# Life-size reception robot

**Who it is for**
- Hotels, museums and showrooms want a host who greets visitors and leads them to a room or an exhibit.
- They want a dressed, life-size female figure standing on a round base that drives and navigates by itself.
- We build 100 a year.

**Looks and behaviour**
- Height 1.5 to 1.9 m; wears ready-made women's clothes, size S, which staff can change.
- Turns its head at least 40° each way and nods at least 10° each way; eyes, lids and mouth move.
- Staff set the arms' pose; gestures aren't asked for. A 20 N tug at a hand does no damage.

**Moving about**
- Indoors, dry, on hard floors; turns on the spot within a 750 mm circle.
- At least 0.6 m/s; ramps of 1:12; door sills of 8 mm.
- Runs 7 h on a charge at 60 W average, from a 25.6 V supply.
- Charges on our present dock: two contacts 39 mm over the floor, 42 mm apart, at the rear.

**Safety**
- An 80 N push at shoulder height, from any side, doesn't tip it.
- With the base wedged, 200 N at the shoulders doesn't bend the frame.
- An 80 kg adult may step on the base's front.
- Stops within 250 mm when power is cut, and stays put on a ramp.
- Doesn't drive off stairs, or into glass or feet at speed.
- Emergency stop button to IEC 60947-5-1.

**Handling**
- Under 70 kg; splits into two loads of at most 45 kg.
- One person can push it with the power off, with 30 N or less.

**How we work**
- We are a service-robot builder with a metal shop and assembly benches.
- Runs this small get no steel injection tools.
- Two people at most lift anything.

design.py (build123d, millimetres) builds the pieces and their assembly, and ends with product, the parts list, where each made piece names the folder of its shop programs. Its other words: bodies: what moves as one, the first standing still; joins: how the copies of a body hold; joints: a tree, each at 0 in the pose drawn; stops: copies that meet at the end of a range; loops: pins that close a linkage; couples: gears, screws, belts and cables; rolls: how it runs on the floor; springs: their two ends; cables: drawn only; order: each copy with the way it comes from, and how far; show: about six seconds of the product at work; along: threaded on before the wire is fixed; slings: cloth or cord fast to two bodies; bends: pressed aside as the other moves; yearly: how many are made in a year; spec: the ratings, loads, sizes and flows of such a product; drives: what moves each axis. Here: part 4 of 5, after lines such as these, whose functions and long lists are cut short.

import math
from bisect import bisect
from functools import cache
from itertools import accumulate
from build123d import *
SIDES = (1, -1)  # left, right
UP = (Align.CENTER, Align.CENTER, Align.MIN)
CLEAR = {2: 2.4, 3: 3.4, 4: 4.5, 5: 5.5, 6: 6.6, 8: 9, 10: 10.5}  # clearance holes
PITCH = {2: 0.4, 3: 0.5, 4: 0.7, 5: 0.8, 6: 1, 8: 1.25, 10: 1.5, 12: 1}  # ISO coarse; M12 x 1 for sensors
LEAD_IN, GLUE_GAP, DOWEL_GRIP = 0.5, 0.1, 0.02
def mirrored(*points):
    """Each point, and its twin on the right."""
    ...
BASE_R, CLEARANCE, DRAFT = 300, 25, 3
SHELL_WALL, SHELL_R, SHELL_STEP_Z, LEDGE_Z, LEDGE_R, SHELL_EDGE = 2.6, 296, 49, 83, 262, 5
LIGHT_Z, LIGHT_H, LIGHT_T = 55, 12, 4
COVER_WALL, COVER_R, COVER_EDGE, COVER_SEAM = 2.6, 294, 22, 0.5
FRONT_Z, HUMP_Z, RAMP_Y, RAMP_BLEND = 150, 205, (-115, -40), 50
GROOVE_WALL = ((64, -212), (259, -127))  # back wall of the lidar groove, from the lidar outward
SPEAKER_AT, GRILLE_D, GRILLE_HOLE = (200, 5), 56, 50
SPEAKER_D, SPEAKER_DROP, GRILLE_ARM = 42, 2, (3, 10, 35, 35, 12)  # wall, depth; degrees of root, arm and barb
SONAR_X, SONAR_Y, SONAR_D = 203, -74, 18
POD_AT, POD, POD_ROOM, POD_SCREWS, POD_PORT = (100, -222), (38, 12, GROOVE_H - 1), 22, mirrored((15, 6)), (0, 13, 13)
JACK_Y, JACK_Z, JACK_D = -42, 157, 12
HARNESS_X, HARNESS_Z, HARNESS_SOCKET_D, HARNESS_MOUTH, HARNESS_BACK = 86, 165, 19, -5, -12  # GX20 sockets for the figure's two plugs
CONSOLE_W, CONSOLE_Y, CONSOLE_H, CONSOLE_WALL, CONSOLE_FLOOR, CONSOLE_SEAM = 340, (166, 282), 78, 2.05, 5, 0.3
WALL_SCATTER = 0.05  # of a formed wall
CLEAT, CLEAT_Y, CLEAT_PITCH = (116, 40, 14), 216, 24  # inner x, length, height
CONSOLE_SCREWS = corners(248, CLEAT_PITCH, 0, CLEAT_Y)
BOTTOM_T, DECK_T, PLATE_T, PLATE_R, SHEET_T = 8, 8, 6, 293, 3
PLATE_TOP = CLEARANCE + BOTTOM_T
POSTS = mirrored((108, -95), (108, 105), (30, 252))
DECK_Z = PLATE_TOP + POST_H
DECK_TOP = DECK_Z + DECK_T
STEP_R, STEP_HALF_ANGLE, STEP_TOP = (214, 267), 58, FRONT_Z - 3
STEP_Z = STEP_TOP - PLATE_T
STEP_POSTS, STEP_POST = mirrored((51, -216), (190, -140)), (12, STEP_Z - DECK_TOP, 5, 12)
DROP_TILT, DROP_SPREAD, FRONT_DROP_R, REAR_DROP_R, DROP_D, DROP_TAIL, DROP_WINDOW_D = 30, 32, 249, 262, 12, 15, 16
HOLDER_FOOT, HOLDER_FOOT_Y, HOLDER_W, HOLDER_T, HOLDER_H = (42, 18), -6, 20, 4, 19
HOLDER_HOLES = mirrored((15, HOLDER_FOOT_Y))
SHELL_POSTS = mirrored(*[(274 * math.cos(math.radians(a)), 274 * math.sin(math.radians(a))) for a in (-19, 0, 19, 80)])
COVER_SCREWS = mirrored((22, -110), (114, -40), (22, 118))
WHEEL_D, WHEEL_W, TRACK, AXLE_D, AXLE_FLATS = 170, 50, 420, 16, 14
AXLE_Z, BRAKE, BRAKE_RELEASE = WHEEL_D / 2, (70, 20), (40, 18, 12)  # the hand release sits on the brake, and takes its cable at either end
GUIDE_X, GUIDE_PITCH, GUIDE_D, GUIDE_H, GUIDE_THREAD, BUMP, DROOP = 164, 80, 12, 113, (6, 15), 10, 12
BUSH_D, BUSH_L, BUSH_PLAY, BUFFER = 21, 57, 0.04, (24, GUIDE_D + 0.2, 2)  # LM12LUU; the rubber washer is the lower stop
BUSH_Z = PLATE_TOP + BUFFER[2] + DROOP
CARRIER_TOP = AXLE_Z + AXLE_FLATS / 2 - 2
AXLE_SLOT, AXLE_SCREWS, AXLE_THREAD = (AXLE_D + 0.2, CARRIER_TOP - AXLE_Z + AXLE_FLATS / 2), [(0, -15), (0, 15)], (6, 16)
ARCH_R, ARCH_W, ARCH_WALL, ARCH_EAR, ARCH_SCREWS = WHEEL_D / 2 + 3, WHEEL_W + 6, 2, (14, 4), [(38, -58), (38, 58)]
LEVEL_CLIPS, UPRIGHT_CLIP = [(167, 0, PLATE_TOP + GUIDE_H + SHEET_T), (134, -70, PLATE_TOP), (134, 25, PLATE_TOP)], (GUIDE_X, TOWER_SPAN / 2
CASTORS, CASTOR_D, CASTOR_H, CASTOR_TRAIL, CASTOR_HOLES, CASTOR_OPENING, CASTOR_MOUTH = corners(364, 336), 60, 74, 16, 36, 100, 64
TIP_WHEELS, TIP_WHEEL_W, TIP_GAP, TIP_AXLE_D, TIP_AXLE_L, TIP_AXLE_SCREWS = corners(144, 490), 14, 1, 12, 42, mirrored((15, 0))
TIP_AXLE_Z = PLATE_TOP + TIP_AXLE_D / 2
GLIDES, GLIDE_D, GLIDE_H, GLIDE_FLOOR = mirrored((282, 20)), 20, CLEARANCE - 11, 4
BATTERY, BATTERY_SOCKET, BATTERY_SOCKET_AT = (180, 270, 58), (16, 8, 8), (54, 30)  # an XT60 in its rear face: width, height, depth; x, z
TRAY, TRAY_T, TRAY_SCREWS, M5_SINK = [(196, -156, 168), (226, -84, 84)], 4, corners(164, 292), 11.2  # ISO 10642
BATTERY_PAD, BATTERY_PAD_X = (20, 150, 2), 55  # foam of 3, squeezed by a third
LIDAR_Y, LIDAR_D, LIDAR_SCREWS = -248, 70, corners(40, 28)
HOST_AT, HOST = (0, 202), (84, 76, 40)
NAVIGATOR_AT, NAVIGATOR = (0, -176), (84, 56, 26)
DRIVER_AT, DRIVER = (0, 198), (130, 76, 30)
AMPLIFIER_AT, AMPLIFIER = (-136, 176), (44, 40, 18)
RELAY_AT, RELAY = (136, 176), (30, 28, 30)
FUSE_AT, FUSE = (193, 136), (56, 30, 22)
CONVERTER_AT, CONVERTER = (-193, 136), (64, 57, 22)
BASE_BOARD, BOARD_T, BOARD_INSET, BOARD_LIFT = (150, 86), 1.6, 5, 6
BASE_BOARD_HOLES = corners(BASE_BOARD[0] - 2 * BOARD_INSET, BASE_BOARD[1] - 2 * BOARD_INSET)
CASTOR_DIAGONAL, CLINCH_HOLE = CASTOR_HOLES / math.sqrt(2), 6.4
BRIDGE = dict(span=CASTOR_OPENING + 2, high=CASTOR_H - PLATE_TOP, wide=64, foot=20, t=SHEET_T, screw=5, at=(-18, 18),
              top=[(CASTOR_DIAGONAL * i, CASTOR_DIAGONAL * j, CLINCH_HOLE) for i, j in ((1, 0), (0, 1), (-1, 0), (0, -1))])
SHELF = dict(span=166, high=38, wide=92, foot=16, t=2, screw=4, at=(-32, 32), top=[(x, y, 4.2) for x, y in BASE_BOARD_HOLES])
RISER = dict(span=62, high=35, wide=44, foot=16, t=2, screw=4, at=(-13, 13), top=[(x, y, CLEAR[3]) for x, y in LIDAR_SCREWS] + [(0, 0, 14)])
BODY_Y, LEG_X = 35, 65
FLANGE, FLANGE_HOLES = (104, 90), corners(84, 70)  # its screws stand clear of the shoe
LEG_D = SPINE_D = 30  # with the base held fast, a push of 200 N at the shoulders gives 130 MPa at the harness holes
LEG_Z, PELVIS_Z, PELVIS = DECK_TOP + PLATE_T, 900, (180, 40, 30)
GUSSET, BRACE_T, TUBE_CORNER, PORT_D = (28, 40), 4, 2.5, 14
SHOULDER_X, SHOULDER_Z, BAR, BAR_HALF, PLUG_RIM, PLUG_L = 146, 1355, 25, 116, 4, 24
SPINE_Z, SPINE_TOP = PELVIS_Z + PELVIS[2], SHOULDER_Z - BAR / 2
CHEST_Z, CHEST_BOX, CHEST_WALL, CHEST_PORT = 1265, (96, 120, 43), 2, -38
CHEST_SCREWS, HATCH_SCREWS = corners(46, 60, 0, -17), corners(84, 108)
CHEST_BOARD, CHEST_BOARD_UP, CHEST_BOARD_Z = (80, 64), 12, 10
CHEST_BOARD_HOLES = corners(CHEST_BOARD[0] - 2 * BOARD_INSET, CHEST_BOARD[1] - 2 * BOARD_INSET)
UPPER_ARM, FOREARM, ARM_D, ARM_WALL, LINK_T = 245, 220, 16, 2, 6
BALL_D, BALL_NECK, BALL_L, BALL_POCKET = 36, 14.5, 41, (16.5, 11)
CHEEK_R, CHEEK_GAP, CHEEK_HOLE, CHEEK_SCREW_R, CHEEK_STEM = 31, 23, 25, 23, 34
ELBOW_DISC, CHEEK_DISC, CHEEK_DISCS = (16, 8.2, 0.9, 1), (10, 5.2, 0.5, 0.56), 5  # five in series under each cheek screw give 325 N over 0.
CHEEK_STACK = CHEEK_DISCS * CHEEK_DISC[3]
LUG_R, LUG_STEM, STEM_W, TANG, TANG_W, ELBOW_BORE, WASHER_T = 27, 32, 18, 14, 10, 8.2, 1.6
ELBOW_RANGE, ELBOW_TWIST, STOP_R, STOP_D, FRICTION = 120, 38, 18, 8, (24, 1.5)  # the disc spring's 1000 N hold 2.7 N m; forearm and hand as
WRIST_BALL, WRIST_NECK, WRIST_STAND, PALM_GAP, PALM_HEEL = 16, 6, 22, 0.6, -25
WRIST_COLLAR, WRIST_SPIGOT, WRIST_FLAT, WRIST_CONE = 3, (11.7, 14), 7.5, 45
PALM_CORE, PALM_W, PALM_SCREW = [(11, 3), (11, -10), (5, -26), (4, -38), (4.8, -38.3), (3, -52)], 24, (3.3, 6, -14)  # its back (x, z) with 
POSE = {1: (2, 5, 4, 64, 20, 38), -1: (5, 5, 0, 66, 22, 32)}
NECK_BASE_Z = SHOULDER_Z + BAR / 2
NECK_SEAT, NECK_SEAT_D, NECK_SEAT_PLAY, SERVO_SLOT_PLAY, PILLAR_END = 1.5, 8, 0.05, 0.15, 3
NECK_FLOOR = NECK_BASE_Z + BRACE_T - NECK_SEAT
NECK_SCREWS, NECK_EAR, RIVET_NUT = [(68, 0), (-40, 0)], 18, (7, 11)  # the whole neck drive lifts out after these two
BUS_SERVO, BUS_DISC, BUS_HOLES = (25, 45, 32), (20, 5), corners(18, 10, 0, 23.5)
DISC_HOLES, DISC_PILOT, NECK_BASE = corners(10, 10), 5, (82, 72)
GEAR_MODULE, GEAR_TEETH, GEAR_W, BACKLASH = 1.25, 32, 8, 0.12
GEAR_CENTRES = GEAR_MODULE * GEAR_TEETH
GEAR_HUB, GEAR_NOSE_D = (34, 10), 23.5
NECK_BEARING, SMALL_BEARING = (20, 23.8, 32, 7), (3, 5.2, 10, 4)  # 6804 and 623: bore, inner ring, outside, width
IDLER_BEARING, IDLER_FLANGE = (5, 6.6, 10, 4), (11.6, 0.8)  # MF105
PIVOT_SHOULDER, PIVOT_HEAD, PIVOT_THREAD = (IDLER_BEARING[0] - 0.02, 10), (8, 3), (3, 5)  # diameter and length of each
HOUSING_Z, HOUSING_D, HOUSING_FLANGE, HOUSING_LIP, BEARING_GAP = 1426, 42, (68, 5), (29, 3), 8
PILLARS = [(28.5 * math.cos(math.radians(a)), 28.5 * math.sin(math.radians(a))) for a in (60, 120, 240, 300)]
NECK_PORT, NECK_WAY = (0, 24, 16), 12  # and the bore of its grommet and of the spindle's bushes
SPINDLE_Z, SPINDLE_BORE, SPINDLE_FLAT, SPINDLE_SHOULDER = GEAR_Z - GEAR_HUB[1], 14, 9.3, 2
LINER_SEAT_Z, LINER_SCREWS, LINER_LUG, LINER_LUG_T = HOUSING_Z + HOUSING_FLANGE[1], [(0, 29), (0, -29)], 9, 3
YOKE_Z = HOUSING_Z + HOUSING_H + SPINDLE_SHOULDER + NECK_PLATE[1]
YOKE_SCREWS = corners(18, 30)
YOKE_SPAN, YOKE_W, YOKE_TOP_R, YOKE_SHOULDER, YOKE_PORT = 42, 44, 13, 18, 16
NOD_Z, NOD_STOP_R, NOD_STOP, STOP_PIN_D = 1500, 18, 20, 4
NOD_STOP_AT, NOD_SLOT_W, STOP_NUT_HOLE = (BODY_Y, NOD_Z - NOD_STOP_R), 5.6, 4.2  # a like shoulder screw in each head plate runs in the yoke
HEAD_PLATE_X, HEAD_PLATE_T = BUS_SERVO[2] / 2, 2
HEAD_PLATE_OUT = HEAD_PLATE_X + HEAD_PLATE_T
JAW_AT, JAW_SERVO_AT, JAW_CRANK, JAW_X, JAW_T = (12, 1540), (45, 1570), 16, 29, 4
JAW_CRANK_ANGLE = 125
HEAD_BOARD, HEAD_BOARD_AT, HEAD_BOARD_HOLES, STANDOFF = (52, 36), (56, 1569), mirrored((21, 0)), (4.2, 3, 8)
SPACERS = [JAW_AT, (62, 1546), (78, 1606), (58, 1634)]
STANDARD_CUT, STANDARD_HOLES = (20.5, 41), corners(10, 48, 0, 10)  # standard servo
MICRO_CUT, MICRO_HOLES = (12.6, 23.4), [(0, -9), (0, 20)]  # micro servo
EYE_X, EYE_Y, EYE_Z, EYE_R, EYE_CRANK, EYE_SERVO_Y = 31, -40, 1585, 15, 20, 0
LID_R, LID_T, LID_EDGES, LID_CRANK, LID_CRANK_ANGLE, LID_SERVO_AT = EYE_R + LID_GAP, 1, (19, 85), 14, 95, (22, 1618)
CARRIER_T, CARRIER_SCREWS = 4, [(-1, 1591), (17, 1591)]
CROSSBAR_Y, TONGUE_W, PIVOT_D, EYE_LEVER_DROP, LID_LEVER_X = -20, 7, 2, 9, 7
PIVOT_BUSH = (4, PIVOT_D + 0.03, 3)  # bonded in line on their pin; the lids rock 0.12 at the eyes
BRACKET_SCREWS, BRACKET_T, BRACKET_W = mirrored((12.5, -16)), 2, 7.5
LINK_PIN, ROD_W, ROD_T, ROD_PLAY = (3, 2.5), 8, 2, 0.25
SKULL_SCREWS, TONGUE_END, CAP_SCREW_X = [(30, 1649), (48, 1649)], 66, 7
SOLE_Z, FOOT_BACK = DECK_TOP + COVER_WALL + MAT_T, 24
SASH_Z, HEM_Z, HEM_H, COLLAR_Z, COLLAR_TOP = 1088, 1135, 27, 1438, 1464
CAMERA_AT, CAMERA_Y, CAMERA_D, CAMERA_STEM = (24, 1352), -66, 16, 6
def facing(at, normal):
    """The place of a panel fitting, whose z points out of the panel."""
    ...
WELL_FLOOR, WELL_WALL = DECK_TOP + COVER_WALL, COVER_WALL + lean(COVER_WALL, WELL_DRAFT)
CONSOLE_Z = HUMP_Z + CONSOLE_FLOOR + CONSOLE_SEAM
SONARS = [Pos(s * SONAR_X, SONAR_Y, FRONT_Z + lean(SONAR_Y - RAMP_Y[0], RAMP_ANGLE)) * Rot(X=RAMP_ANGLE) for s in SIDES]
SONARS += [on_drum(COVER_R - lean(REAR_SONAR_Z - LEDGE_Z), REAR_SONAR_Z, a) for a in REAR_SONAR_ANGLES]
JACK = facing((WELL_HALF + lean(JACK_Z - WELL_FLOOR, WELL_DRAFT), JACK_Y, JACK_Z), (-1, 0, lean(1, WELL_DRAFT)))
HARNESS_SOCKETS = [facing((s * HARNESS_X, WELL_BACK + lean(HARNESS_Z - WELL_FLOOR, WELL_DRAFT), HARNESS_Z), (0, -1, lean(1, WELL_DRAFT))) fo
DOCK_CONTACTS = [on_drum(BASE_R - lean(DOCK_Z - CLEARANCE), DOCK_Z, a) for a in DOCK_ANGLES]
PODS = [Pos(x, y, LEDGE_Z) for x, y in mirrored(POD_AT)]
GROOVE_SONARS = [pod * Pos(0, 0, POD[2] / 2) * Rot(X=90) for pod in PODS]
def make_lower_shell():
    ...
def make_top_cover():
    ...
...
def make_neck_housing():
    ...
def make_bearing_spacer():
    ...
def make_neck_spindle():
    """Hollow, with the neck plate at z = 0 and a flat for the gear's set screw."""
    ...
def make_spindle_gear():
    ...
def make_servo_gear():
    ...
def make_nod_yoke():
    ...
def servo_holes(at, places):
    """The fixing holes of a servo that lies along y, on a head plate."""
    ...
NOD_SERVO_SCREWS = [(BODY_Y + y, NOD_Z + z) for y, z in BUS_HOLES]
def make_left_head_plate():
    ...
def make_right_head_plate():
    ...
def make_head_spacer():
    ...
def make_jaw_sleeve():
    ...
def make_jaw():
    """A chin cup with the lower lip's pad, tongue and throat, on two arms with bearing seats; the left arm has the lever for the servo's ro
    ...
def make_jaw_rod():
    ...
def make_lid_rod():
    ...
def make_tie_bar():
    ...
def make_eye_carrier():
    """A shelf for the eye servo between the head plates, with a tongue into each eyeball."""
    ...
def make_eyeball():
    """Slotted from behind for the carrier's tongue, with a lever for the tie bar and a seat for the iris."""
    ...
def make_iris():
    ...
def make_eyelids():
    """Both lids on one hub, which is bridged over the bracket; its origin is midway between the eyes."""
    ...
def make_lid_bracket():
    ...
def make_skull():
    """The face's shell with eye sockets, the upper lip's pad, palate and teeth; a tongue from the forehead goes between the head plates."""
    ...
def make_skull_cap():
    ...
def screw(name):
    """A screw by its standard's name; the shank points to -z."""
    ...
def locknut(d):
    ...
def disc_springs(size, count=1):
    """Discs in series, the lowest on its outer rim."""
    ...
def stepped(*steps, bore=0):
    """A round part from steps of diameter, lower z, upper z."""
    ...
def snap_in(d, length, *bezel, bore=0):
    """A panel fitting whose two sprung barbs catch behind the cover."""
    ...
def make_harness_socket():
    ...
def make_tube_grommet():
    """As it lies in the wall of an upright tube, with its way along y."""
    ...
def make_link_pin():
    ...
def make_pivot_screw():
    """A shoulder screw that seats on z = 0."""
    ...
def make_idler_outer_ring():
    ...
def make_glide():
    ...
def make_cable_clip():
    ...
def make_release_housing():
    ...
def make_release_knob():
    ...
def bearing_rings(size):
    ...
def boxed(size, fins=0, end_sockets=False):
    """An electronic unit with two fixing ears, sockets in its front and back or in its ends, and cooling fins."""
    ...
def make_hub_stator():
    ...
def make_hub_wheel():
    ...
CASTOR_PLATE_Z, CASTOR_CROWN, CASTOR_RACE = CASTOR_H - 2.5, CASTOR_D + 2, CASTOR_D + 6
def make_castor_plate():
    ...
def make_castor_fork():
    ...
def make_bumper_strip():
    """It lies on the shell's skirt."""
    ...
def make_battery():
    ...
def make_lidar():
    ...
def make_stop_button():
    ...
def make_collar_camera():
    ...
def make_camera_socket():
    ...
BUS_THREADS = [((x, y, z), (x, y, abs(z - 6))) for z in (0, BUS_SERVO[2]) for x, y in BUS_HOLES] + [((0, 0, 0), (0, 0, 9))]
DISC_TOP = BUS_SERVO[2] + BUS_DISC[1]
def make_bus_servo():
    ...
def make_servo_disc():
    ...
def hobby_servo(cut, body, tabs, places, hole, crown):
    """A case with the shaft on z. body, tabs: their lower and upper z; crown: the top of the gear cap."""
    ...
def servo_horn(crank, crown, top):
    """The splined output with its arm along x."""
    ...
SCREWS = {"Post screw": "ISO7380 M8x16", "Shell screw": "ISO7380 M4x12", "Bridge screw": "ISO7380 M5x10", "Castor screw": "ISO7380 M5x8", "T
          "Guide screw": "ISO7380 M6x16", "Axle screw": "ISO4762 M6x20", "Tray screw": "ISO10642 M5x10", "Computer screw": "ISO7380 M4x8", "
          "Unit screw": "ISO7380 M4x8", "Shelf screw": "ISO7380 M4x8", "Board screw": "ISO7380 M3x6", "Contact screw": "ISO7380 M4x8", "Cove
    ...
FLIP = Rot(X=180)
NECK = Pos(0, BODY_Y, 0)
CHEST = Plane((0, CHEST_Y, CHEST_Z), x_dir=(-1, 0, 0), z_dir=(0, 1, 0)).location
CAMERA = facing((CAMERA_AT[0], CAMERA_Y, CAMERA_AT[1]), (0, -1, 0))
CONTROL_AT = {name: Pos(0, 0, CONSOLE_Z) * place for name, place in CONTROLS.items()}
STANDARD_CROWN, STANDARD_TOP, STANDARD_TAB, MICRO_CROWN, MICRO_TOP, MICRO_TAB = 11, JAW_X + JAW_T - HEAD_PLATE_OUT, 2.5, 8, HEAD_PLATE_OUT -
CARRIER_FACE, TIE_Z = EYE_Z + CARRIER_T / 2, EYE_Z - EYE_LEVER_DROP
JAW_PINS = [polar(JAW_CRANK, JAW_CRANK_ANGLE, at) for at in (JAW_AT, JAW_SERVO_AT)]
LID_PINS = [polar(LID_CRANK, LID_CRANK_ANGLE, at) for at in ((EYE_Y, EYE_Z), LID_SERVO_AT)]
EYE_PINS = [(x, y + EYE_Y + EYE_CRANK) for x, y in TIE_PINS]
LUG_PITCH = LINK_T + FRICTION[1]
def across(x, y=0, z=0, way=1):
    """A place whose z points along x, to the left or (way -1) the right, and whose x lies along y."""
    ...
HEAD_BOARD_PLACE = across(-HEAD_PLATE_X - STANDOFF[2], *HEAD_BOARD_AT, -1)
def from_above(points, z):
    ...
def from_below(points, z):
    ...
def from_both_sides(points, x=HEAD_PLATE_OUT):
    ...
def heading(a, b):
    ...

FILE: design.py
def arm_frames(side):
    """Shoulder, upper arm, elbow, forearm, wrist and hand: -z runs down each link, and x across it."""
    forward, spread, twist, bend, droop, curl = POSE[side]
    shoulder = Pos(side * SHOULDER_X, BODY_Y, SHOULDER_Z) * Rot(X=-forward) * Rot(Y=-side * spread) * Rot(Z=-side * twist)
    upper = shoulder * Pos(side * (CHEEK_GAP + LINK_T) / 2, 0, 0)
    elbow = upper * Pos(0, 0, -UPPER_ARM) * Rot(Z=-side * ELBOW_TWIST)
    fore = elbow * Rot(X=-bend) * Pos(-side * LUG_PITCH, 0, 0)
    wrist = fore * Pos(0, 0, -FOREARM)
    return dict(shoulder=shoulder, upper=upper, elbow=elbow, fore=fore, wrist=wrist, hand=wrist * Rot(Y=side * curl) * Rot(X=droop))


ARMS = {side: arm_frames(side) for side in SIDES}


def screws(name, places):
    return [place * screw(SCREWS[name]) for place in places]


def copies(piece, places):
    return [place * piece for place in places]


if __name__ == "__main__":
    neck_inner, neck_outer = bearing_rings(NECK_BEARING)
    small_inner, small_outer = bearing_rings(SMALL_BEARING)
    neck_bearings = [NECK * Pos(0, 0, HOUSING_Z + HOUSING_LIP[1] + k * (NECK_BEARING[3] + BEARING_GAP)) for k in (0, 1)]
    small_bearings = from_both_sides([JAW_AT], JAW_X)
    idler = across(IDLER_BEARING[3] - IDLER_FLANGE[1] - YOKE_SPAN / 2 - SHEET_T, BODY_Y, NOD_Z, -1)
    bus_servos = [NECK * Pos(GEAR_CENTRES, 0, NECK_FLOOR), across(-HEAD_PLATE_X, BODY_Y, NOD_Z)]
    micro_servos = [Pos(0, EYE_SERVO_Y, CARRIER_FACE) * Rot(Y=180), across(-HEAD_PLATE_OUT, *LID_SERVO_AT) * Rot(Z=-90)]
    wheels = [across(s * TRACK / 2, 0, AXLE_Z, s) for s in SIDES]
    eyes = from_above(mirrored((EYE_X, EYE_Y)), EYE_Z)
    legs = mirrored((LEG_X, BODY_Y))
    shelf_top = SHELF["high"] + SHELF["t"]
    (wall_x0, wall_y0), (wall_x1, wall_y1) = GROOVE_WALL
    assembly = Compound(children=[
        Pos(0, 0, CLEARANCE) * make_bottom_plate(),  # Bottom plate-1
        *copies(make_deck_post(), from_above(POSTS, PLATE_TOP)),  # Deck post
        *screws("Post screw", from_below(POSTS, CLEARANCE) + from_above(POSTS, DECK_TOP)),  # Post screw
        Pos(0, 0, DECK_Z) * make_deck(),  # Deck-1
        *copies(make_step_post(), from_above(STEP_POSTS, DECK_TOP)),  # Step post
        *screws("Step post screw", from_below(STEP_POSTS, DECK_Z)),  # Step post screw
        Pos(0, 0, STEP_Z) * make_step_plate(),  # Step plate-1
        *screws("Step screw", from_above(STEP_POSTS, STEP_TOP)),  # Step screw
        *copies(make_sensor_holder(), FRONT_HOLDERS + REAR_HOLDERS),  # Sensor holder
        *screws("Holder screw", on(FRONT_HOLDERS + REAR_HOLDERS, HOLDER_HOLES, HOLDER_T)),  # Holder screw
        *copies(stepped((DROP_D, -9, DROP_TAIL), (16, 0, 3)), DROP_SENSORS),  # Drop sensor
        *copies(ring(17, DROP_D, 4), on(DROP_SENSORS, [(0, 0)], -HOLDER_T - 4)),  # Sensor nut
        *copies(make_shell_post(), from_above(SHELL_POSTS, PLATE_TOP)),  # Shell post
        *screws("Shell screw", from_below(SHELL_POSTS, CLEARANCE) + from_above(SHELL_POSTS, LEDGE_Z)),  # Shell screw
        *copies(make_castor_bridge(), BRIDGES),  # Castor bridge
        *screws("Bridge screw", BRIDGE_SCREWS),  # Bridge screw
        *copies(stepped((CLINCH_HOLE, -0.9, 0), (8.7, 0, 2), bore=5), on(BRIDGES, BRIDGE["top"], BRIDGE["high"] + SHEET_T)),  # Castor nut
        *copies(make_castor_plate(), [bridge * Pos(0, 0, -PLATE_TOP) * Rot(Z=45) for bridge in BRIDGES]),  # Castor plate
        *copies(make_castor_fork(), from_above(CASTORS, 0)),  # Castor fork
        *copies(ring(CASTOR_D, 6.1, 20, 2), [across(x - 10, y + CASTOR_TRAIL, CASTOR_D / 2) for x, y in CASTORS]),  # Castor wheel
        *screws("Castor screw", from_below(plan_of(on(BRIDGES, BRIDGE["top"])), CASTOR_PLATE_Z)),  # Castor screw
        *copies(make_spring_tower(), TOWERS),  # Spring tower
        *screws("Tower screw", TOWER_SCREWS),  # Tower screw
        *copies(make_guide_rod(), from_above(GUIDES, PLATE_TOP)),  # Guide rod
        *screws("Guide screw", from_below(GUIDES, CLEARANCE) + from_above(GUIDES, PLATE_TOP + GUIDE_H + SHEET_T)),  # Guide screw
        *copies(ring(*BUFFER), from_above(GUIDES, PLATE_TOP)),  # Buffer
        *copies(ring(BUSH_D - 0.02, GUIDE_D + BUSH_PLAY, BUSH_L, LEAD_IN), from_above(GUIDES, BUSH_Z)),  # Guide bush
        *copies(make_spring_guide(), from_below(GUIDES, PLATE_TOP + GUIDE_H)),  # Spring guide
        *copies(make_wheel_spring(), from_above(GUIDES, CARRIER_TOP)),  # Wheel spring
        *copies(make_axle_carrier(), from_above(mirrored((GUIDE_X, 0)), CARRIER_TOP)),  # Axle carrier
        *copies(make_axle_clamp(), from_above(mirrored((GUIDE_X, 0)), AXLE_Z + AXLE_FLATS / 2)),  # Axle clamp
        *screws("Axle screw", on(from_above(mirrored((GUIDE_X, 0)), AXLE_Z + AXLE_FLATS / 2), AXLE_SCREWS, PLATE_T)),  # Axle screw
        *copies(make_hub_stator(), wheels),  # Hub stator
        *copies(make_hub_wheel(), wheels),  # Hub wheel
        *copies(make_wheel_arch(), ARCHES),  # Wheel arch
        *screws("Arch screw", on(ARCHES, ARCH_SCREWS, ARCH_EAR[1])),  # Arch screw
        *copies(make_cable_clip(), [Pos(at) for at in mirrored(*LEVEL_CLIPS)] + [Pos(at) * Rot(X=-90) for at in mirrored(UPRIGHT_CLIP)]),  # Cable clip
        *copies(make_tip_wheel(), [across(x - TIP_WHEEL_W / 2, y, TIP_AXLE_Z) for x, y in TIP_WHEELS]),  # Tip wheel
        *copies(make_tip_axle(), [across(x, y, TIP_AXLE_Z) for x, y in TIP_WHEELS]),  # Tip axle
        *screws("Tip axle screw", from_below(TIP_SCREWS, CLEARANCE)),  # Tip axle screw
        *copies(make_glide(), from_below(GLIDES, CLEARANCE)),  # Glide
        *screws("Glide screw", from_below(GLIDES, CLEARANCE - GLIDE_FLOOR)),  # Glide screw
        Pos() * make_bumper_strip(),  # Bumper strip-1
        Pos(0, 0, CLEARANCE) * Rot(Y=180) * make_battery_tray(),  # Battery tray-1
        *screws("Tray screw", from_below(TRAY_SCREWS, CLEARANCE - TRAY_T)),  # Tray screw
        Pos(0, 0, CLEARANCE) * make_battery(),  # Battery-1
        GUARD_AT * make_battery_guard(),  # Battery guard-1
        *screws("Guard screw", GUARD_SCREWS),  # Guard screw
        *copies(Box(*BATTERY_PAD, align=UP), from_above(mirrored((BATTERY_PAD_X, 0)), CLEARANCE + BATTERY[2])),  # Battery pad
        RISER_AT * make_lidar_riser(),  # Lidar riser-1
        RISER_AT * Pos(0, 0, RISER["high"] + RISER["t"]) * make_lidar(),  # Lidar-1
        *screws("Lidar screw", [RISER_AT * place for place in from_below(LIDAR_SCREWS, RISER["high"])]),  # Lidar screw
        Pos(*HOST_AT, PLATE_TOP) * boxed(HOST, 8, end_sockets=True),  # Host computer-1
        Pos(*NAVIGATOR_AT, PLATE_TOP) * boxed(NAVIGATOR, 8, end_sockets=True),  # Navigation computer-1
        *screws("Bay screw", BAY_SCREWS),  # Bay screw
        *screws("Computer screw", COMPUTER_SCREWS),  # Computer screw
        Pos(*DRIVER_AT, DECK_TOP) * boxed(DRIVER, 12),  # Motor driver-1
        Pos(*AMPLIFIER_AT, DECK_TOP) * boxed(AMPLIFIER, 4),  # Amplifier-1
        Pos(*RELAY_AT, DECK_TOP) * boxed(RELAY),  # Drive relay-1
        Pos(*FUSE_AT, DECK_TOP) * boxed(FUSE),  # Main fuse-1
        Pos(*CONVERTER_AT, DECK_TOP) * boxed(CONVERTER, 6),  # Servo converter-1
        *screws("Unit screw", UNIT_SCREWS),  # Unit screw
        SHELF_AT * make_board_shelf(),  # Board shelf-1
        *screws("Shelf screw", SHELF_SCREWS),  # Shelf screw
        *copies(ring(*STANDOFF), on([SHELF_AT], BASE_BOARD_HOLES, SHELF["high"]) + on([HEAD_BOARD_PLACE], HEAD_BOARD_HOLES, -STANDOFF[2])),  # Standoff
        SHELF_AT * Pos(0, 0, shelf_top + BOARD_LIFT) * make_base_board(),  # Base board-1
        *screws("Board screw", on([SHELF_AT], BASE_BOARD_HOLES, shelf_top + BOARD_LIFT + BOARD_T)),  # Board screw
        Pos() * make_lower_shell(),  # Lower shell-1
        *copies(make_dock_contact(), DOCK_CONTACTS),  # Dock contact
        *screws("Contact screw", [place * Pos(0, 0, -SHELL_WALL) * FLIP for place in DOCK_CONTACTS]),  # Contact screw
        Pos(0, 0, LIGHT_Z) * make_light_ring(),  # Light ring-1
        *copies(make_groove_wall(), [Pos(s * (wall_x0 + wall_x1) / 2, (wall_y0 + wall_y1) / 2, LEDGE_Z) * heading((wall_x0, s * wall_y0), (wall_x1, s * wall_y1)) for s in SIDES]),  # Groove wall
        Pos() * make_top_cover(),  # Top cover-1
        *screws("Cover screw", from_above(COVER_SCREWS, WELL_FLOOR)),  # Cover screw
        Pos(0, 0, WELL_FLOOR) * make_well_mat(),  # Well mat-1
        *copies(make_speaker_grille(), from_above(mirrored(SPEAKER_AT), HUMP_Z)),  # Speaker grille
        *copies(stepped((SPEAKER_D, -3, 0), (34, -8, -3), (22, -16, -8)), from_above(mirrored(SPEAKER_AT), HUMP_Z - SPEAKER_DROP)),  # Speaker
        *copies(snap_in(SONAR_D, 14, (22, 0, 2), (14, 2, 2.6)), SONARS),  # Sonar
        PODS[0] * make_sonar_pod(),  # Sonar pod-1
        PODS[1] * make_right_sonar_pod(),  # Right sonar pod-1
        *screws("Pod screw", [place * FLIP for place in on(PODS, POD_SCREWS, -SHELL_WALL)]),  # Pod screw
        *copies(snap_in(SONAR_D, 14, (22, 0, 2), (14, 2, 2.6)), GROOVE_SONARS),  # Groove sonar
        JACK * snap_in(JACK_D, 10, (17, 0, 2), bore=3.6),  # Service jack-1
        HARNESS_SOCKETS[0] * make_harness_socket(),  # Figure socket-1
        HARNESS_SOCKETS[1] * make_harness_socket(),  # USB socket-1
        *copies(ring(24, HARNESS_SOCKET_D, 4), on(HARNESS_SOCKETS, [(0, 0)], -WELL_WALL - 4)),  # Harness nut
        Pos(0, 0, HUMP_Z) * make_console_floor(),  # Console floor-1
        Pos(0, 0, CONSOLE_Z) * make_console(),  # Console-1
        *copies(make_console_cleat(), [Pos(0, CLEAT_Y, HUMP_Z + CONSOLE_FLOOR) * Rot(Z=turn) for turn in (0, 180)]),  # Console cleat
        *screws("Cleat screw", from_below(CONSOLE_SCREWS, HUMP_Z - COVER_WALL)),  # Cleat screw
        *screws("Console screw", [Pos(0, 0, CONSOLE_Z) * place * Pos(0, 0, WALL_SCATTER) for place in CONSOLE_SIDE_SCREWS]),  # Console screw
        CONTROL_AT["stop"] * make_stop_button(),  # Stop button-1
        CONTROL_AT["switch"] * stepped((22, 0, 2), (15, 2, 3), (19, -30, 0)),  # Power switch-1
        CONTROL_AT["charge"] * stepped((20, 0, 2), (16, -14, 7), bore=11),  # Charge socket-1
        CONTROL_AT["stop"] * Pos(0, 0, -CONSOLE_WALL - 4) * ring(29, 22, 4),  # Button nut-1
        CONTROL_AT["switch"] * Pos(0, 0, -CONSOLE_WALL - 4) * ring(24, 19, 4),  # Switch nut-1
        CONTROL_AT["charge"] * Pos(0, 0, -CONSOLE_WALL - 4) * ring(21, 16, 4),  # Socket nut-1
        CONTROL_AT["release"] * make_release_housing(),  # Release housing-1
        CONTROL_AT["release"] * make_release_knob(),  # Release knob-1
        CONTROL_AT["release"] * Pos(0, 0, -CONSOLE_WALL - 4) * ring(21, 16, 4),  # Release nut-1

        *copies(make_foot_flange(), FLANGES),  # Foot flange
        *screws("Flange screw", on(FLANGES, FLANGE_HOLES, PLATE_T)),  # Flange screw
        *copies(make_ankle_gusset(), [across(x, y + LEG_D / 2, LEG_Z) for x, y in legs]),  # Ankle gusset
        *copies(make_leg_tube(), from_above(legs, LEG_Z)),  # Leg tube
        NECK * Pos(0, 0, PELVIS_Z + PELVIS[2] / 2) * make_pelvis(),  # Pelvis-1
        NECK * Pos(0, 0, SPINE_Z) * make_spine(),  # Spine-1
        *copies(make_tube_grommet(), from_above(legs, HARNESS_Z) + [NECK * Pos(0, 0, CHEST_Z + CHEST_PORT)]),  # Tube grommet
        NECK * Pos(0, 0, SHOULDER_Z) * make_shoulder_bar(),  # Shoulder bar-1
        *copies(make_shoulder_plug(), [across(s * (BAR_HALF + PLUG_RIM), BODY_Y, SHOULDER_Z, -s) for s in SIDES]),  # Shoulder plug
        CHEST * Pos(0, 0, -BRACE_T) * make_chest_plate(),  # Chest plate-1
        NECK * Pos(0, 0, NECK_BASE_Z) * make_neck_base(),  # Neck base-1
        *copies(stepped((RIVET_NUT[0], -RIVET_NUT[1], 0), bore=5), on([NECK], NECK_SCREWS, NECK_BASE_Z)),  # Rivet nut
        *screws("Neck screw", on([NECK], NECK_SCREWS, NECK_BASE_Z + BRACE_T)),  # Neck screw
        Pos(CAMERA_AT[0], BODY_Y - BAR / 2, CAMERA_AT[1]) * Rot(90, 0, 180) * make_camera_post(),  # Camera post-1
        CAMERA * make_camera_socket(),  # Camera socket-1
        NECK * Pos(*NECK_PORT[:2], NECK_BASE_Z) * stepped((18, -1.5, 0), (NECK_PORT[2], 0, BRACE_T), (19, BRACE_T, BRACE_T + 1.5), bore=NECK_WAY),  # Neck grommet-1
        CHEST * make_chest_box(),  # Chest box-1
        *screws("Chest screw", on([CHEST], CHEST_SCREWS, CHEST_WALL)),  # Chest screw
        CHEST * Pos(0, CHEST_BOARD_UP, CHEST_BOARD_Z) * make_chest_board(),  # Chest board-1
        *screws("Chest board screw", on([CHEST * Pos(0, CHEST_BOARD_UP, CHEST_BOARD_Z)], CHEST_BOARD_HOLES, BOARD_T)),  # Chest board screw
        *copies(stepped((5, -6, 0), bore=4), on([CHEST], HATCH_SCREWS, CHEST_BOX[2])),  # Hatch insert
        CHEST * Pos(0, 0, CHEST_BOX[2]) * make_chest_hatch(),  # Chest hatch-1
        *screws("Hatch screw", on([CHEST], HATCH_SCREWS, CHEST_BOX[2] + CHEST_WALL)),  # Hatch screw
        *copies(make_shoe(), from_above(legs, SOLE_Z)),  # Shoe
        *copies(make_foot(), from_above(legs, SOLE_Z)),  # Foot
        *copies(make_leg_front(), from_above(legs, 0)),  # Leg front
        *copies(make_leg_back(), from_above(legs, 0)),  # Leg back
        Pos() * make_body_front(),  # Body front-1
        Pos() * make_body_back(),  # Body back-1
        Pos() * make_neck_liner(),  # Neck liner-1
        *screws("Liner screw", on([NECK], LINER_SCREWS, LINER_SEAT_Z + LINER_LUG_T)),  # Liner screw
        Pos() * make_neck_skin(),  # Neck skin-1

        *copies(make_shoulder_ball(), from_both_sides([(BODY_Y, SHOULDER_Z)], BAR_HALF + PLUG_RIM)),  # Shoulder ball
        *screws("Shoulder bolt", from_both_sides([(BODY_Y, SHOULDER_Z)], BAR_HALF + PLUG_RIM + BALL_L - BALL_POCKET[1])),  # Shoulder bolt
        *copies(make_outer_cheek(), [ARMS[s]["upper"] * across(0, way=-s) for s in SIDES]),  # Outer cheek
        *copies(make_inner_cheek(), [ARMS[s]["upper"] * across(-s * (CHEEK_GAP + LINK_T), way=s) for s in SIDES]),  # Inner cheek
        *copies(disc_springs(CHEEK_DISC, CHEEK_DISCS), on([ARMS[s]["upper"] * across(0, way=s) for s in SIDES], CHEEK_SCREWS, LINK_T / 2)),  # Cheek spring
        *screws("Cheek screw", on([ARMS[s]["upper"] * across(0, way=s) for s in SIDES], CHEEK_SCREWS, LINK_T / 2 + CHEEK_STACK)),  # Cheek screw
        *copies(make_upper_arm_tube(), [ARMS[s]["upper"] * Pos(0, 0, LUG_STEM - UPPER_ARM) for s in SIDES]),  # Upper arm tube
        *copies(make_upper_lug(), [ARMS[s]["elbow"] * across(0) for s in SIDES]),  # Upper lug
        *copies(make_arm_pad_front(), [ARMS[s]["upper"] * Rot(Z=90 - 90 * s) for s in SIDES]),  # Arm pad front
        *copies(make_arm_pad_back(), [ARMS[s]["upper"] * Rot(Z=90 - 90 * s) for s in SIDES]),  # Arm pad back
        *screws("Elbow bolt", [ARMS[s]["elbow"] * across(s * LINK_T / 2, way=s) for s in SIDES]),  # Elbow bolt
        *copies(make_friction_washer(), [ARMS[s]["elbow"] * across(-s * LINK_T / 2, way=-s) for s in SIDES]),  # Friction washer
        *copies(ring(16, 8.4, WASHER_T), [ARMS[s]["fore"] * across(-s * LINK_T / 2, way=-s) for s in SIDES]),  # Elbow washer
        *copies(disc_springs(ELBOW_DISC), [ARMS[s]["fore"] * across(-s * (LINK_T / 2 + WASHER_T), way=-s) for s in SIDES]),  # Disc spring
        *copies(locknut(8), [ARMS[s]["fore"] * across(-s * (LINK_T / 2 + WASHER_T + ELBOW_DISC[3]), way=-s) for s in SIDES]),  # Elbow nut
        *copies(make_forearm_lug(), [ARMS[s]["fore"] * across(0) for s in SIDES]),  # Forearm lug
        *copies(stepped((STOP_D, 0, 12)), [ARMS[s]["fore"] * across(-s * LINK_T / 2, *polar(STOP_R, STOP_ANGLE), s) for s in SIDES]),  # Elbow stop pin
        *copies(make_forearm_tube(), [ARMS[s]["wrist"] * Pos(0, 0, WRIST_STAND) for s in SIDES]),  # Forearm tube
        *copies(make_wrist_stud(), [ARMS[s]["wrist"] for s in SIDES]),  # Wrist stud
        *copies(make_forearm_pad(), [ARMS[s]["fore"] * Rot(Z=turn) for s in SIDES for turn in (0, 180)]),  # Forearm pad
        *copies(make_palm_core(), [ARMS[s]["hand"] * Rot(Z=turn) for s in SIDES for turn in (0, 180)]),  # Palm core
        *screws("Palm screw", [ARMS[s]["hand"] * Rot(Z=turn) * across(*PALM_SCREW) for s in SIDES for turn in (0, 180)]),  # Palm screw
        ARMS[1]["hand"] * make_left_hand(),  # Left hand-1
        ARMS[-1]["hand"] * make_right_hand(),  # Right hand-1

        *copies(make_bus_servo(), bus_servos),  # Bus servo
        *copies(make_servo_disc(), bus_servos),  # Servo disc

        *screws("Servo screw", [bus_servos[0] * place for place in from_below(BUS_HOLES, NECK_SEAT - BRACE_T)] + from_both_sides(NOD_SERVO_SCREWS)),  # Servo screw
        bus_servos[0] * Pos(0, 0, DISC_TOP) * make_servo_gear(),  # Servo gear-1
        *screws("Gear screw", on(bus_servos[:1], DISC_HOLES, DISC_TOP + GEAR_W)),  # Gear screw
        *copies(make_neck_pillar(), on([NECK], PILLARS, NECK_FLOOR)),  # Neck pillar
        *screws("Pillar screw", [NECK * place for place in from_below(PILLARS, NECK_BASE_Z) + from_above(PILLARS, HOUSING_Z + HOUSING_FLANGE[1])]),  # Pillar screw
        NECK * Pos(0, 0, HOUSING_Z) * make_neck_housing(),  # Neck housing-1
        *copies(neck_outer, neck_bearings),  # Neck outer ring
        *copies(neck_inner, neck_bearings),  # Neck inner ring
        neck_bearings[0] * Pos(0, 0, NECK_BEARING[3]) * make_bearing_spacer(),  # Bearing spacer-1
        NECK * Pos(0, 0, YOKE_Z) * Rot(Y=180) * make_neck_spindle(),  # Neck spindle-1
        *copies(stepped((YOKE_PORT - 0.4, 0, 3.5), (SPINDLE_BORE - GLUE_GAP, -6, 0), bore=NECK_WAY), [NECK * Pos(0, 0, YOKE_Z), NECK * Pos(0, 0, SPINDLE_Z) * FLIP]),  # Cable bush
        NECK * Pos(0, 0, SPINDLE_Z) * make_spindle_gear(),  # Spindle gear-1
        NECK * Pos(0, SPINDLE_FLAT + 8, SPINDLE_Z + GEAR_HUB[1] / 2) * Rot(X=-90) * stepped((4, -8, 0)),  # Set screw-1
        across(-11, BODY_Y, SPINDLE_Z + GEAR_HUB[1] / 2, -1) * stepped((STOP_PIN_D, 0, 20)),  # Turn stop pin-1
        NECK * Pos(0, 0, YOKE_Z) * make_nod_yoke(),  # Nod yoke-1
        *screws("Yoke screw", on([NECK], YOKE_SCREWS, YOKE_Z + SHEET_T)),  # Yoke screw
        *screws("Disc screw", on(bus_servos[1:], DISC_HOLES, DISC_TOP + SHEET_T)),  # Disc screw
        *copies(small_outer, small_bearings),  # Small outer ring
        *copies(small_inner, small_bearings),  # Small inner ring
        idler * make_idler_outer_ring(),  # Idler outer ring-1
        idler * bearing_rings(IDLER_BEARING)[0],  # Idler inner ring-1
        across(-HEAD_PLATE_X, BODY_Y, NOD_Z, -1) * make_pivot_screw(),  # Idler screw-1
        *copies(stepped((STOP_NUT_HOLE, -0.9, 0), (6.3, 0, 1.5), bore=3), [across(s * HEAD_PLATE_X, *NOD_STOP_AT, -s) for s in SIDES]),  # Nod stop nut
        *copies(make_pivot_screw(), from_both_sides([NOD_STOP_AT])),  # Nod stop screw

        across(HEAD_PLATE_X + HEAD_PLATE_T / 2) * make_left_head_plate(),  # Left head plate-1
        across(-HEAD_PLATE_X - HEAD_PLATE_T / 2) * make_right_head_plate(),  # Right head plate-1
        *copies(make_head_spacer(), [across(-HEAD_PLATE_X, y, z) for y, z in SPACERS]),  # Head spacer
        *screws("Spacer screw", from_both_sides(SPACERS[1:])),  # Spacer screw
        HEAD_BOARD_PLACE * make_head_board(),  # Head board-1
        *screws("Head board screw", on([HEAD_BOARD_PLACE], HEAD_BOARD_HOLES, BOARD_T)),  # Head board screw
        Pos() * make_jaw(),  # Jaw-1
        *copies(make_jaw_sleeve(), from_both_sides([JAW_AT])),  # Jaw sleeve
        *screws("Jaw screw", from_both_sides([JAW_AT], JAW_X + JAW_T)),  # Jaw screw
        across(HEAD_PLATE_OUT, *JAW_SERVO_AT) * Rot(Z=-90) * hobby_servo(STANDARD_CUT, (-27, 9), (0, STANDARD_TAB), STANDARD_HOLES, 3.5, STANDARD_CROWN),  # Jaw servo-1
        across(HEAD_PLATE_OUT, *JAW_SERVO_AT) * Rot(Z=JAW_CRANK_ANGLE) * servo_horn(JAW_CRANK, STANDARD_CROWN, STANDARD_TOP),  # Jaw horn-1
        *screws("Jaw servo screw", [across(HEAD_PLATE_OUT + STANDARD_TAB, y, z) for y, z in servo_holes(JAW_SERVO_AT, STANDARD_HOLES)]),  # Jaw servo screw
        *copies(locknut(3), [across(HEAD_PLATE_X, y, z, -1) * Rot(Z=30) for y, z in servo_holes(JAW_SERVO_AT, STANDARD_HOLES)]),  # Jaw servo nut
        across(JAW_X + JAW_T + ROD_PLAY, *JAW_PINS[0]) * heading(*JAW_PINS) * make_jaw_rod(),  # Jaw rod-1
        *copies(hobby_servo(MICRO_CUT, (-18, 5), (-MICRO_TAB, 0), MICRO_HOLES, CLEAR[2], MICRO_CROWN), micro_servos),  # Micro servo
        micro_servos[0] * Rot(Z=90) * servo_horn(EYE_CRANK, MICRO_CROWN, MICRO_TOP),  # Eye horn-1
        micro_servos[1] * Rot(Z=90 + LID_CRANK_ANGLE) * servo_horn(LID_CRANK, MICRO_CROWN, MICRO_TOP),  # Lid horn-1
        *screws("Lid servo screw", [micro_servos[1] * place for place in from_below(MICRO_HOLES, -MICRO_TAB)]),  # Lid servo screw
        *screws("Small screw", [micro_servos[0] * place for place in from_below(MICRO_HOLES, -MICRO_TAB)] + from_above(BRACKET_SCREWS, CARRIER_FACE + BRACKET_T)),  # Small screw
        Pos() * make_eye_carrier(),  # Eye carrier-1
        *screws("Carrier screw", from_both_sides(CARRIER_SCREWS)),  # Carrier screw
        *copies(make_eyeball(), eyes),  # Eyeball
        *copies(make_iris(), eyes),  # Iris
        *copies(stepped((PIVOT_D, 0, 24)), on(eyes, [(0, 0)], -12) + [across(-12, EYE_Y, EYE_Z)]),  # Pivot pin
        *copies(ring(*PIVOT_BUSH), on(eyes, [(0, 0)], -PIVOT_BUSH[2] / 2) + from_both_sides([(EYE_Y, EYE_Z)], BRACKET_W / 2 - PIVOT_BUSH[2])),  # Pivot bush
        Pos(0, EYE_Y + EYE_CRANK, TIE_Z - ROD_PLAY - ROD_T) * make_tie_bar(),  # Tie bar-1
        Pos(0, EYE_Y, EYE_Z) * make_eyelids(),  # Eyelids-1
        Pos() * make_lid_bracket(),  # Lid bracket-1
        across(ROD_PLAY - LID_LEVER_X, *LID_PINS[0]) * heading(*LID_PINS) * make_lid_rod(),  # Lid rod-1
        *copies(make_link_pin(), [across(JAW_X + JAW_T, *at) for at in JAW_PINS] + [across(-LID_LEVER_X, *at) for at in LID_PINS] + from_below(EYE_PINS, TIE_Z)),  # Link pin
        Pos() * make_skull(),  # Skull-1
        Pos() * make_skull_cap(),  # Skull cap-1
        *screws("Skull screw", from_both_sides(SKULL_SCREWS) + [facing((s * CAP_SCREW_X, TONGUE_END + 3, SKULL_SCREWS[0][1]), (0, 1, 0)) for s in SIDES]),  # Skull screw
        Pos() * make_face_skin(),  # Face skin-1
        *copies(make_magnet(), magnet_places(-1)),  # Skin magnet
        *copies(make_magnet(), magnet_places(1)),  # Socket magnet
        Pos() * make_brow(1),  # Left brow-1
        Pos() * make_brow(-1),  # Right brow-1
        Pos() * make_lashes(1),  # Left lashes-1
        Pos() * make_lashes(-1),  # Right lashes-1
        Pos() * make_wig(),  # Wig-1

        Pos() * make_skirt_front(),  # Skirt front-1
        Pos() * make_skirt_back(),  # Skirt back-1
        Pos(0, 0, SASH_Z) * make_sash(),  # Sash-1
        Pos() * make_bodice(),  # Bodice-1
        Pos() * make_collar_band(),  # Collar band-1
        Pos() * make_sleeve(1),  # Left sleeve-1
        Pos() * make_sleeve(-1),  # Right sleeve-1
        Pos() * make_cuff(1),  # Left cuff-1
        Pos() * make_cuff(-1),  # Right cuff-1
        CAMERA * make_collar_camera(),  # Collar camera-1
    ])


# ======== The product ========

def nos(name, *numbers):
    return [f"{name}-{k}" for k in numbers]


def every(name, last, first=1):
    return nos(name, *range(first, last + 1))


def each(k, *names):
    return [f"{name}-{k}" for name in names]


def made(material, finish, *names):
    return {name: {"folder": name.lower().replace(" ", "_"), "material": material, "finish": finish} for name in names}


def bought(what, finish, material, grams, **more):
    return {"bought": what, "finish": finish, "material": material, "grams": grams, **more}


def thread(d, start, end, male=False, pitch=None):
    return {"male": male, "d": d, "pitch": pitch or PITCH[d], "from": start, "to": end}


def axis_of(place, way):
    return tuple((place * Pos(*way)).position - place.position)


def hinge(name, base, moves, at, axis, span=None, **more):
    return {"name": name, "type": "hinge", "on": base, "moves": moves, "at": tuple(at), "axis": axis, **({"range": span} if span else {}), **more}


def wrist_range(posed, other):
    """What is left of the wrist's cone one way, as it is posed this way and the other."""
    reach = math.degrees(math.acos(math.cos(math.radians(WRIST_CONE)) / math.cos(math.radians(other))))
    return round(-reach - posed), round(reach - posed)


def put(what, way=None, travel=30):
    return {"put": [what] if isinstance(what, str) else what, **({"from": way, "travel": travel} if way else {})}


def group(name, *steps):
    return {"group": name, "steps": list(steps)}


LEFT, RIGHT, BACK, FRONT, ABOVE, BELOW = (1, 0, 0), (-1, 0, 0), (0, 1, 0), (0, -1, 0), (0, 0, 1), (0, 0, -1)
HANDS = [(1, 1, "left"), (2, -1, "right")]  # number of the copy, side, name
WHITE, BLACK, FLESH, HAIR, POWDER, PRIMER = "#f4f2f4 plastic", "black plastic", "#ecc9b4 plastic", "#1a1418 fabric", "black paint", "dark grey paint"
SATIN, TRIM, TURQUOISE, FOAM = "#efeaef fabric", "#c2deee fabric", "#1ba3d2 fabric", "#e3bfa6 foam"
HUB_MOTOR = "6.5 inch servo hub motor 24 V 150 W, 5 N m, 1024-line encoder, spring-applied brake 4 N m released by 24 V 8 W or by a Bowden cable, solid tyre"
RELEASE = "latching pull knob M16 for two Bowden cables, stroke 12, with NC contact 24 V 3 A"
CASTOR = "low swivel plate castor 60 mm, polyurethane, 40 kg"
BUS = "bus servo 12 V, 1:345 steel gears, 2.9 N m, magnetic absolute encoder"
STANDARD = "standard servo 6 V, 1.07 N m, 25-tooth spline, with horn"
MICRO = "micro servo 6 V, 0.2 N m, with horn"
TOP = "ready-made hanfu top, polyester satin, size S"
SKIRT = "ready-made hanfu wrap skirt with waistband and ties, polyester satin, size S"

PIECES = {
    **made("mild steel S235", POWDER, "Bottom plate", "Deck", "Step plate", "Battery tray", "Spring tower", "Battery guard", "Axle clamp"),
    **made("mild steel S235", "zinc steel", "Castor bridge", "Neck base"),
    **made("mild steel S235", PRIMER, "Foot flange", "Ankle gusset", "Leg tube", "Pelvis", "Spine", "Shoulder bar", "Shoulder plug", "Chest plate", "Camera post"),
    **made("stainless steel 304", "stainless steel", "Outer cheek", "Inner cheek", "Upper arm tube", "Upper lug", "Forearm lug", "Forearm tube", "Wrist stud"),
    **made("free-cutting steel 11SMnPb30", "zinc steel", "Deck post", "Shell post", "Step post", "Tip axle"),
    **made("stainless steel 303", "stainless steel", "Neck spindle"),
    **made("hardened shaft steel", "steel", "Guide rod"),
    **made("spring steel", "blackened steel", "Wheel spring"),
    **made("aluminium 5052-H32", "aluminium", "Board shelf", "Lidar riser", "Nod yoke", "Left head plate", "Right head plate"),
    **made("aluminium 6061-T6", "aluminium", "Axle carrier", "Neck pillar", "Neck housing", "Bearing spacer", "Spindle gear", "Head spacer", "Jaw sleeve"),
    **made("brass C360", "brass", "Dock contact", "Shoulder ball", "Servo gear"),
    **made("acetal (POM)", "white plastic", "Friction washer", "Jaw rod", "Lid rod", "Tie bar", "Spring guide", "Tip wheel"),
    **made("ABS", WHITE, "Lower shell", "Top cover", "Console", "Console floor", "Groove wall", "Chest hatch"),
    **made("PA12", "white plastic", "Console cleat", "Sensor holder", "Sonar pod", "Right sonar pod", "Wheel arch", "Chest box", "Neck liner", "Palm core", "Eye carrier", "Lid bracket", "Skull cap"),
    **made("PA12", FLESH, "Skull", "Jaw", "Eyelids"),
    **made("PA12", BLACK, "Speaker grille"),
    **made("resin", "white plastic", "Eyeball"),
    **made("resin", "#2e1a12 plastic", "Iris"),
    **made("rubber EPDM", "black rubber", "Well mat"),
    **made("foam", FOAM, "Body front", "Body back", "Leg front", "Leg back", "Foot", "Arm pad front", "Arm pad back", "Forearm pad"),
    **made("silicone", FLESH, "Face skin", "Neck skin", "Left hand", "Right hand"),
    **made("FR4", "green plastic", "Base board", "Chest board", "Head board"),
    **{name: {"bought": size} for name, size in SCREWS.items()},
    **{name: {"bought": size} for name, size in {
        "Castor nut": "CLINCH M5", "Nod stop nut": "CLINCH M3", "Jaw servo nut": "ISO10511 M3", "Standoff": "STANDOFF M3x8", "Hatch insert": "INSERT M4x6", "Elbow washer": "ISO7089 M8", "Elbow nut": "ISO7040 M8",
        "Neck outer ring": "BEARING 6804", "Neck inner ring": "BEARING 6804", "Small outer ring": "BEARING 623", "Small inner ring": "BEARING 623",
        "Set screw": "ISO4026 M4x8", "Pivot pin": "ISO2338 2x24", "Skin magnet": "MAGNET 6x2", "Socket magnet": "MAGNET 6x2"}.items()},
    **{name: bought(f"hardened dowel pin ISO 8734 {size}", "steel", "steel", grams)
       for name, size, grams in (("Elbow stop pin", "8 m6 x 12", 5), ("Turn stop pin", "4 m6 x 20", 2))},
    "Rivet nut": bought("flush knurled rivet nut M5", "zinc steel", "steel", 2, threads=[thread(5, (0, 0, 0), (0, 0, -RIVET_NUT[1]))]),
    "Castor plate": bought(CASTOR, "zinc steel", "steel", 90),
    "Castor fork": bought(CASTOR, "zinc steel", "steel", 80),
    "Castor wheel": bought(CASTOR, "grey plastic", "PA6", 60),
    "Buffer": bought("rubber washer 12 x 24 x 2", "black rubber", "rubber", 1),
    "Guide bush": bought("linear ball bushing LM12LUU, 12 x 21 x 57, sealed", "steel", "steel", 80),
    "Glide": bought("screw-on nylon glide 20 x 14", "white plastic", "PA6", 4),
    "Cable clip": bought("self-adhesive locking cable clip 16 x 9", "white plastic", "PA6", 2),
    "Release housing": bought(RELEASE, "nickel", "brass", 35, threads=[thread(16, (0, 0, 0), (0, 0, -10), True, 1)]),
    "Release knob": bought(RELEASE, BLACK, "PA6", 10),
    **{f"Idler {race} ring": bought("flanged ball bearing MF105ZZ, 5 x 10 x 4", "steel", "steel", grams) for race, grams in (("outer", 1), ("inner", 0.4))},
    **{name: bought("socket shoulder screw M3, shoulder 5 x 10", "stainless steel", "stainless steel", 3, threads=[thread(PIVOT_THREAD[0], (0, 0, 0), (0, 0, -PIVOT_THREAD[1]), True)])
       for name in ("Idler screw", "Nod stop screw")},
    "Pivot bush": bought("sintered bronze bush 2 x 4 x 3", "bronze", "sintered bronze", 0.2),
    "Hub stator": bought(HUB_MOTOR, "steel", "steel", 1800),
    "Hub wheel": bought(HUB_MOTOR, POWDER, "aluminium", 1500),
    "Battery": bought("LiFePO4 battery pack 25.6 V 20 Ah with protection board, thermistor and XT60 socket", "#2a4f9a plastic", "ABS", 5000),
    "Battery pad": bought("self-adhesive foam tape 20 x 3", "black foam", "foam", 1),
    "Lidar": bought("2D lidar 25 m, 5 V 2 W", BLACK, "PC", 190, threads=[thread(3, (x, y, 0), (x, y, 8)) for x, y in LIDAR_SCREWS]),
    "Host computer": bought("quad-core host computer 1.8 GHz with wireless, 12 V 10 W", POWDER, "aluminium", 320),
    "Navigation computer": bought("navigation computer with inertial sensor, 12 V 6 W", POWDER, "aluminium", 160),
    "Motor driver": bought("dual hub motor driver 24 V, 2 x 15 A", POWDER, "aluminium", 400),
    "Amplifier": bought("stereo audio amplifier 12 V, 2 x 5 W", POWDER, "aluminium", 50),
    "Drive relay": bought("relay 40 A, coil 24 V", BLACK, "PA6", 40),
    "Main fuse": bought("fuse block 32 V with self-resetting fuses of 30 A, 7.5 A and 7.5 A", BLACK, "PA6", 60),
    "Servo converter": bought("step-down converter 24 V to 12 V 10 A, short-circuit proof", POWDER, "aluminium", 130),
    "Bumper strip": bought("self-adhesive safety edge switch 22 x 10 x 790 with end caps, 5 V, with 8k2 end resistor", "#f4f2f4 rubber", "rubber", 110),
    "Light ring": bought("LED strip in opal silicone 12 x 4, 12 V 8 W, self-adhesive", "#9d94ff plastic", "silicone", 110),
    "Speaker": bought("speaker 42 mm, 4 ohm 5 W", POWDER, "steel", 35),
    "Sonar": bought("ultrasonic sensor 5 V, snap-in 18 mm", "#dcdade plastic", "ABS", 12),
    "Groove sonar": bought("ultrasonic sensor 5 V, snap-in 18 mm, 30 to 1500 mm, 60 degree beam, RS-485", WHITE, "ABS", 12),
    "Service jack": bought("snap-in audio socket 3.5 mm", BLACK, "PA6", 3),
    "Drop sensor": bought("infrared distance sensor M12 x 1, 5 V, 30 to 600 mm, with window output", "nickel", "brass", 18, threads=[thread(DROP_D, (0, 0, 0), (0, 0, -9), True)]),
    **{name: bought(f"GX20 panel socket, {pins}", "nickel", "zinc", 18, threads=[thread(HARNESS_SOCKET_D, (0, 0, 0), (0, 0, -10), True, 1)])
       for name, pins in (("Figure socket", "6 pins 10 A"), ("USB socket", "4 pins and screen"))},
    "Tube grommet": bought("rubber grommet 10 x 14", "black rubber", "rubber", 1),
    "Neck grommet": bought("rubber grommet 12 x 16", "black rubber", "rubber", 1),
    "Cable bush": bought("nylon cable bush 12 x 14", "white plastic", "PA6", 0.6),
    "Stop button": bought("latching emergency stop button 22 mm, two NC contacts 24 V 3 A", "red plastic", "PA6", 45, threads=[thread(22, (0, 0, 0), (0, 0, -10), True, 1)]),
    "Power switch": bought("latching push switch 19 mm, 36 V 10 A", "stainless steel", "stainless steel", 25, threads=[thread(19, (0, 0, 0), (0, 0, -10), True, 1)]),
    "Charge socket": bought("GX16 charge socket 5 A", "nickel", "zinc", 12, threads=[thread(16, (0, 0, 0), (0, 0, -10), True, 1)]),
    **{name: bought(f"panel nut M{d} x 1", "nickel", "brass", 5, threads=[thread(d, (0, 0, 0), (0, 0, 4), False, 1)])
       for name, d in (("Button nut", 22), ("Switch nut", 19), ("Socket nut", 16), ("Release nut", 16), ("Sensor nut", DROP_D), ("Harness nut", HARNESS_SOCKET_D))},
    "Disc spring": bought("disc spring DIN 2093 A16", "blackened steel", "spring steel", 1),
    "Cheek spring": bought("disc spring DIN 2093 A10, stack of five in series", "blackened steel", "spring steel", 1),
    "Bus servo": bought(BUS, BLACK, "aluminium", 52, threads=[thread(3, *ends) for ends in BUS_THREADS]),
    "Servo disc": bought(BUS, "aluminium", "aluminium", 5, threads=[thread(3, (x, y, DISC_TOP), (x, y, BUS_SERVO[2] + 0.3)) for x, y in DISC_HOLES]),
    "Jaw servo": bought(STANDARD, BLACK, "PA6", 53),
    "Jaw horn": bought(STANDARD, "white plastic", "PA6", 2),
    "Micro servo": bought(MICRO, "#3a2a70 plastic", "PA6", 13),
    "Eye horn": bought(MICRO, "white plastic", "PA6", 1),
    "Lid horn": bought(MICRO, "white plastic", "PA6", 1),
    "Link pin": bought("thread-forming shoulder screw 2 x 4, shoulder 3 x 2.5", "zinc steel", "steel", 0.5, threads=[thread(2, (0, 0, 0), (0, 0, -4), True, -0.8)]),
    "Collar camera": bought("button camera 2 MP with microphone, USB 5 V, on a push-pull plug", BLACK, "ABS", 8),
    "Camera socket": bought("keyed push-pull cable socket, 4 pins", BLACK, "PA6", 3),
    "Shoe": bought("court shoe size 32, heel slit for the leg post", "#9a9aa0 leather", "leather", 160),
    "Wig": bought("long wig, synthetic fibre on a net cap", HAIR, "fabric", 220),
    **{f"{hand} brow": bought(f"eyebrow hair, synthetic fibre, {hand.lower()}", "#4a342c fabric", "fabric", 0.1) for hand in ("Left", "Right")},
    **{f"{hand} lashes": bought(f"eyelash hair, synthetic fibre, {hand.lower()}", HAIR, "fabric", 0.1) for hand in ("Left", "Right")},
    **{name: bought(SKIRT, TURQUOISE, "fabric", grams) for name, grams in (("Skirt front", 90), ("Skirt back", 90), ("Sash", 20))},
    "Bodice": bought(TOP, SATIN, "fabric", 50),
    "Collar band": bought(TOP, TRIM, "fabric", 20),
    **{f"{hand} sleeve": bought(TOP, SATIN, "fabric", 60) for hand in ("Left", "Right")},
    **{f"{hand} cuff": bought(TOP, TRIM, "fabric", 15) for hand in ("Left", "Right")},
}

BODIES = {
    "frame": [],
    "neck": each(1, "Neck spindle", "Spindle gear", "Set screw", "Turn stop pin", "Nod yoke", "Idler outer ring") + every("Neck inner ring", 2) + every("Yoke screw", 4)
    + every("Disc screw", 4) + every("Cable bush", 2) + ["Servo disc-2"],
    "turn gear": each(1, "Servo disc", "Servo gear") + every("Gear screw", 4),
    "head": each(1, "Left head plate", "Right head plate", "Idler screw", "Idler inner ring", "Head board", "Jaw servo", "Eye carrier", "Lid bracket", "Skull", "Skull cap", "Face skin",
                 "Left brow", "Right brow", "Left lashes", "Right lashes", "Wig") + ["Bus servo-2"] + every("Servo screw", 12, 5) + every("Small inner ring", 2) + every("Head spacer", 4)
    + every("Spacer screw", 6) + every("Jaw sleeve", 2) + every("Jaw screw", 2) + every("Jaw servo screw", 4) + every("Micro servo", 2) + every("Lid servo screw", 2)
    + every("Jaw servo nut", 4) + every("Small screw", 4) + every("Carrier screw", 4) + every("Skull screw", 6)
    + every("Standoff", 6, 5) + every("Head board screw", 2) + every("Nod stop nut", 2) + every("Nod stop screw", 2) + every("Pivot bush", 4) + every("Skin magnet", 7) + every("Socket magnet", 7),
    "jaw": ["Jaw-1", "Link pin-1", *every("Small outer ring", 2), *each(8, "Skin magnet", "Socket magnet")], "jaw crank": ["Jaw horn-1", "Link pin-2"], "jaw rod": ["Jaw rod-1"],
    "lids": ["Eyelids-1", "Pivot pin-3", "Link pin-3"], "lid crank": ["Lid horn-1", "Link pin-4"], "lid rod": ["Lid rod-1"],
    "eye crank": ["Eye horn-1", "Link pin-7"], "tie bar": ["Tie bar-1"], "release knob": ["Release knob-1"],
}
JAW_ROD_X, LID_ROD_X, TIE_BAR_Z = JAW_X + JAW_T + LINK_PIN[1] / 2, LINK_PIN[1] / 2 - LID_LEVER_X, TIE_Z - LINK_PIN[1] / 2
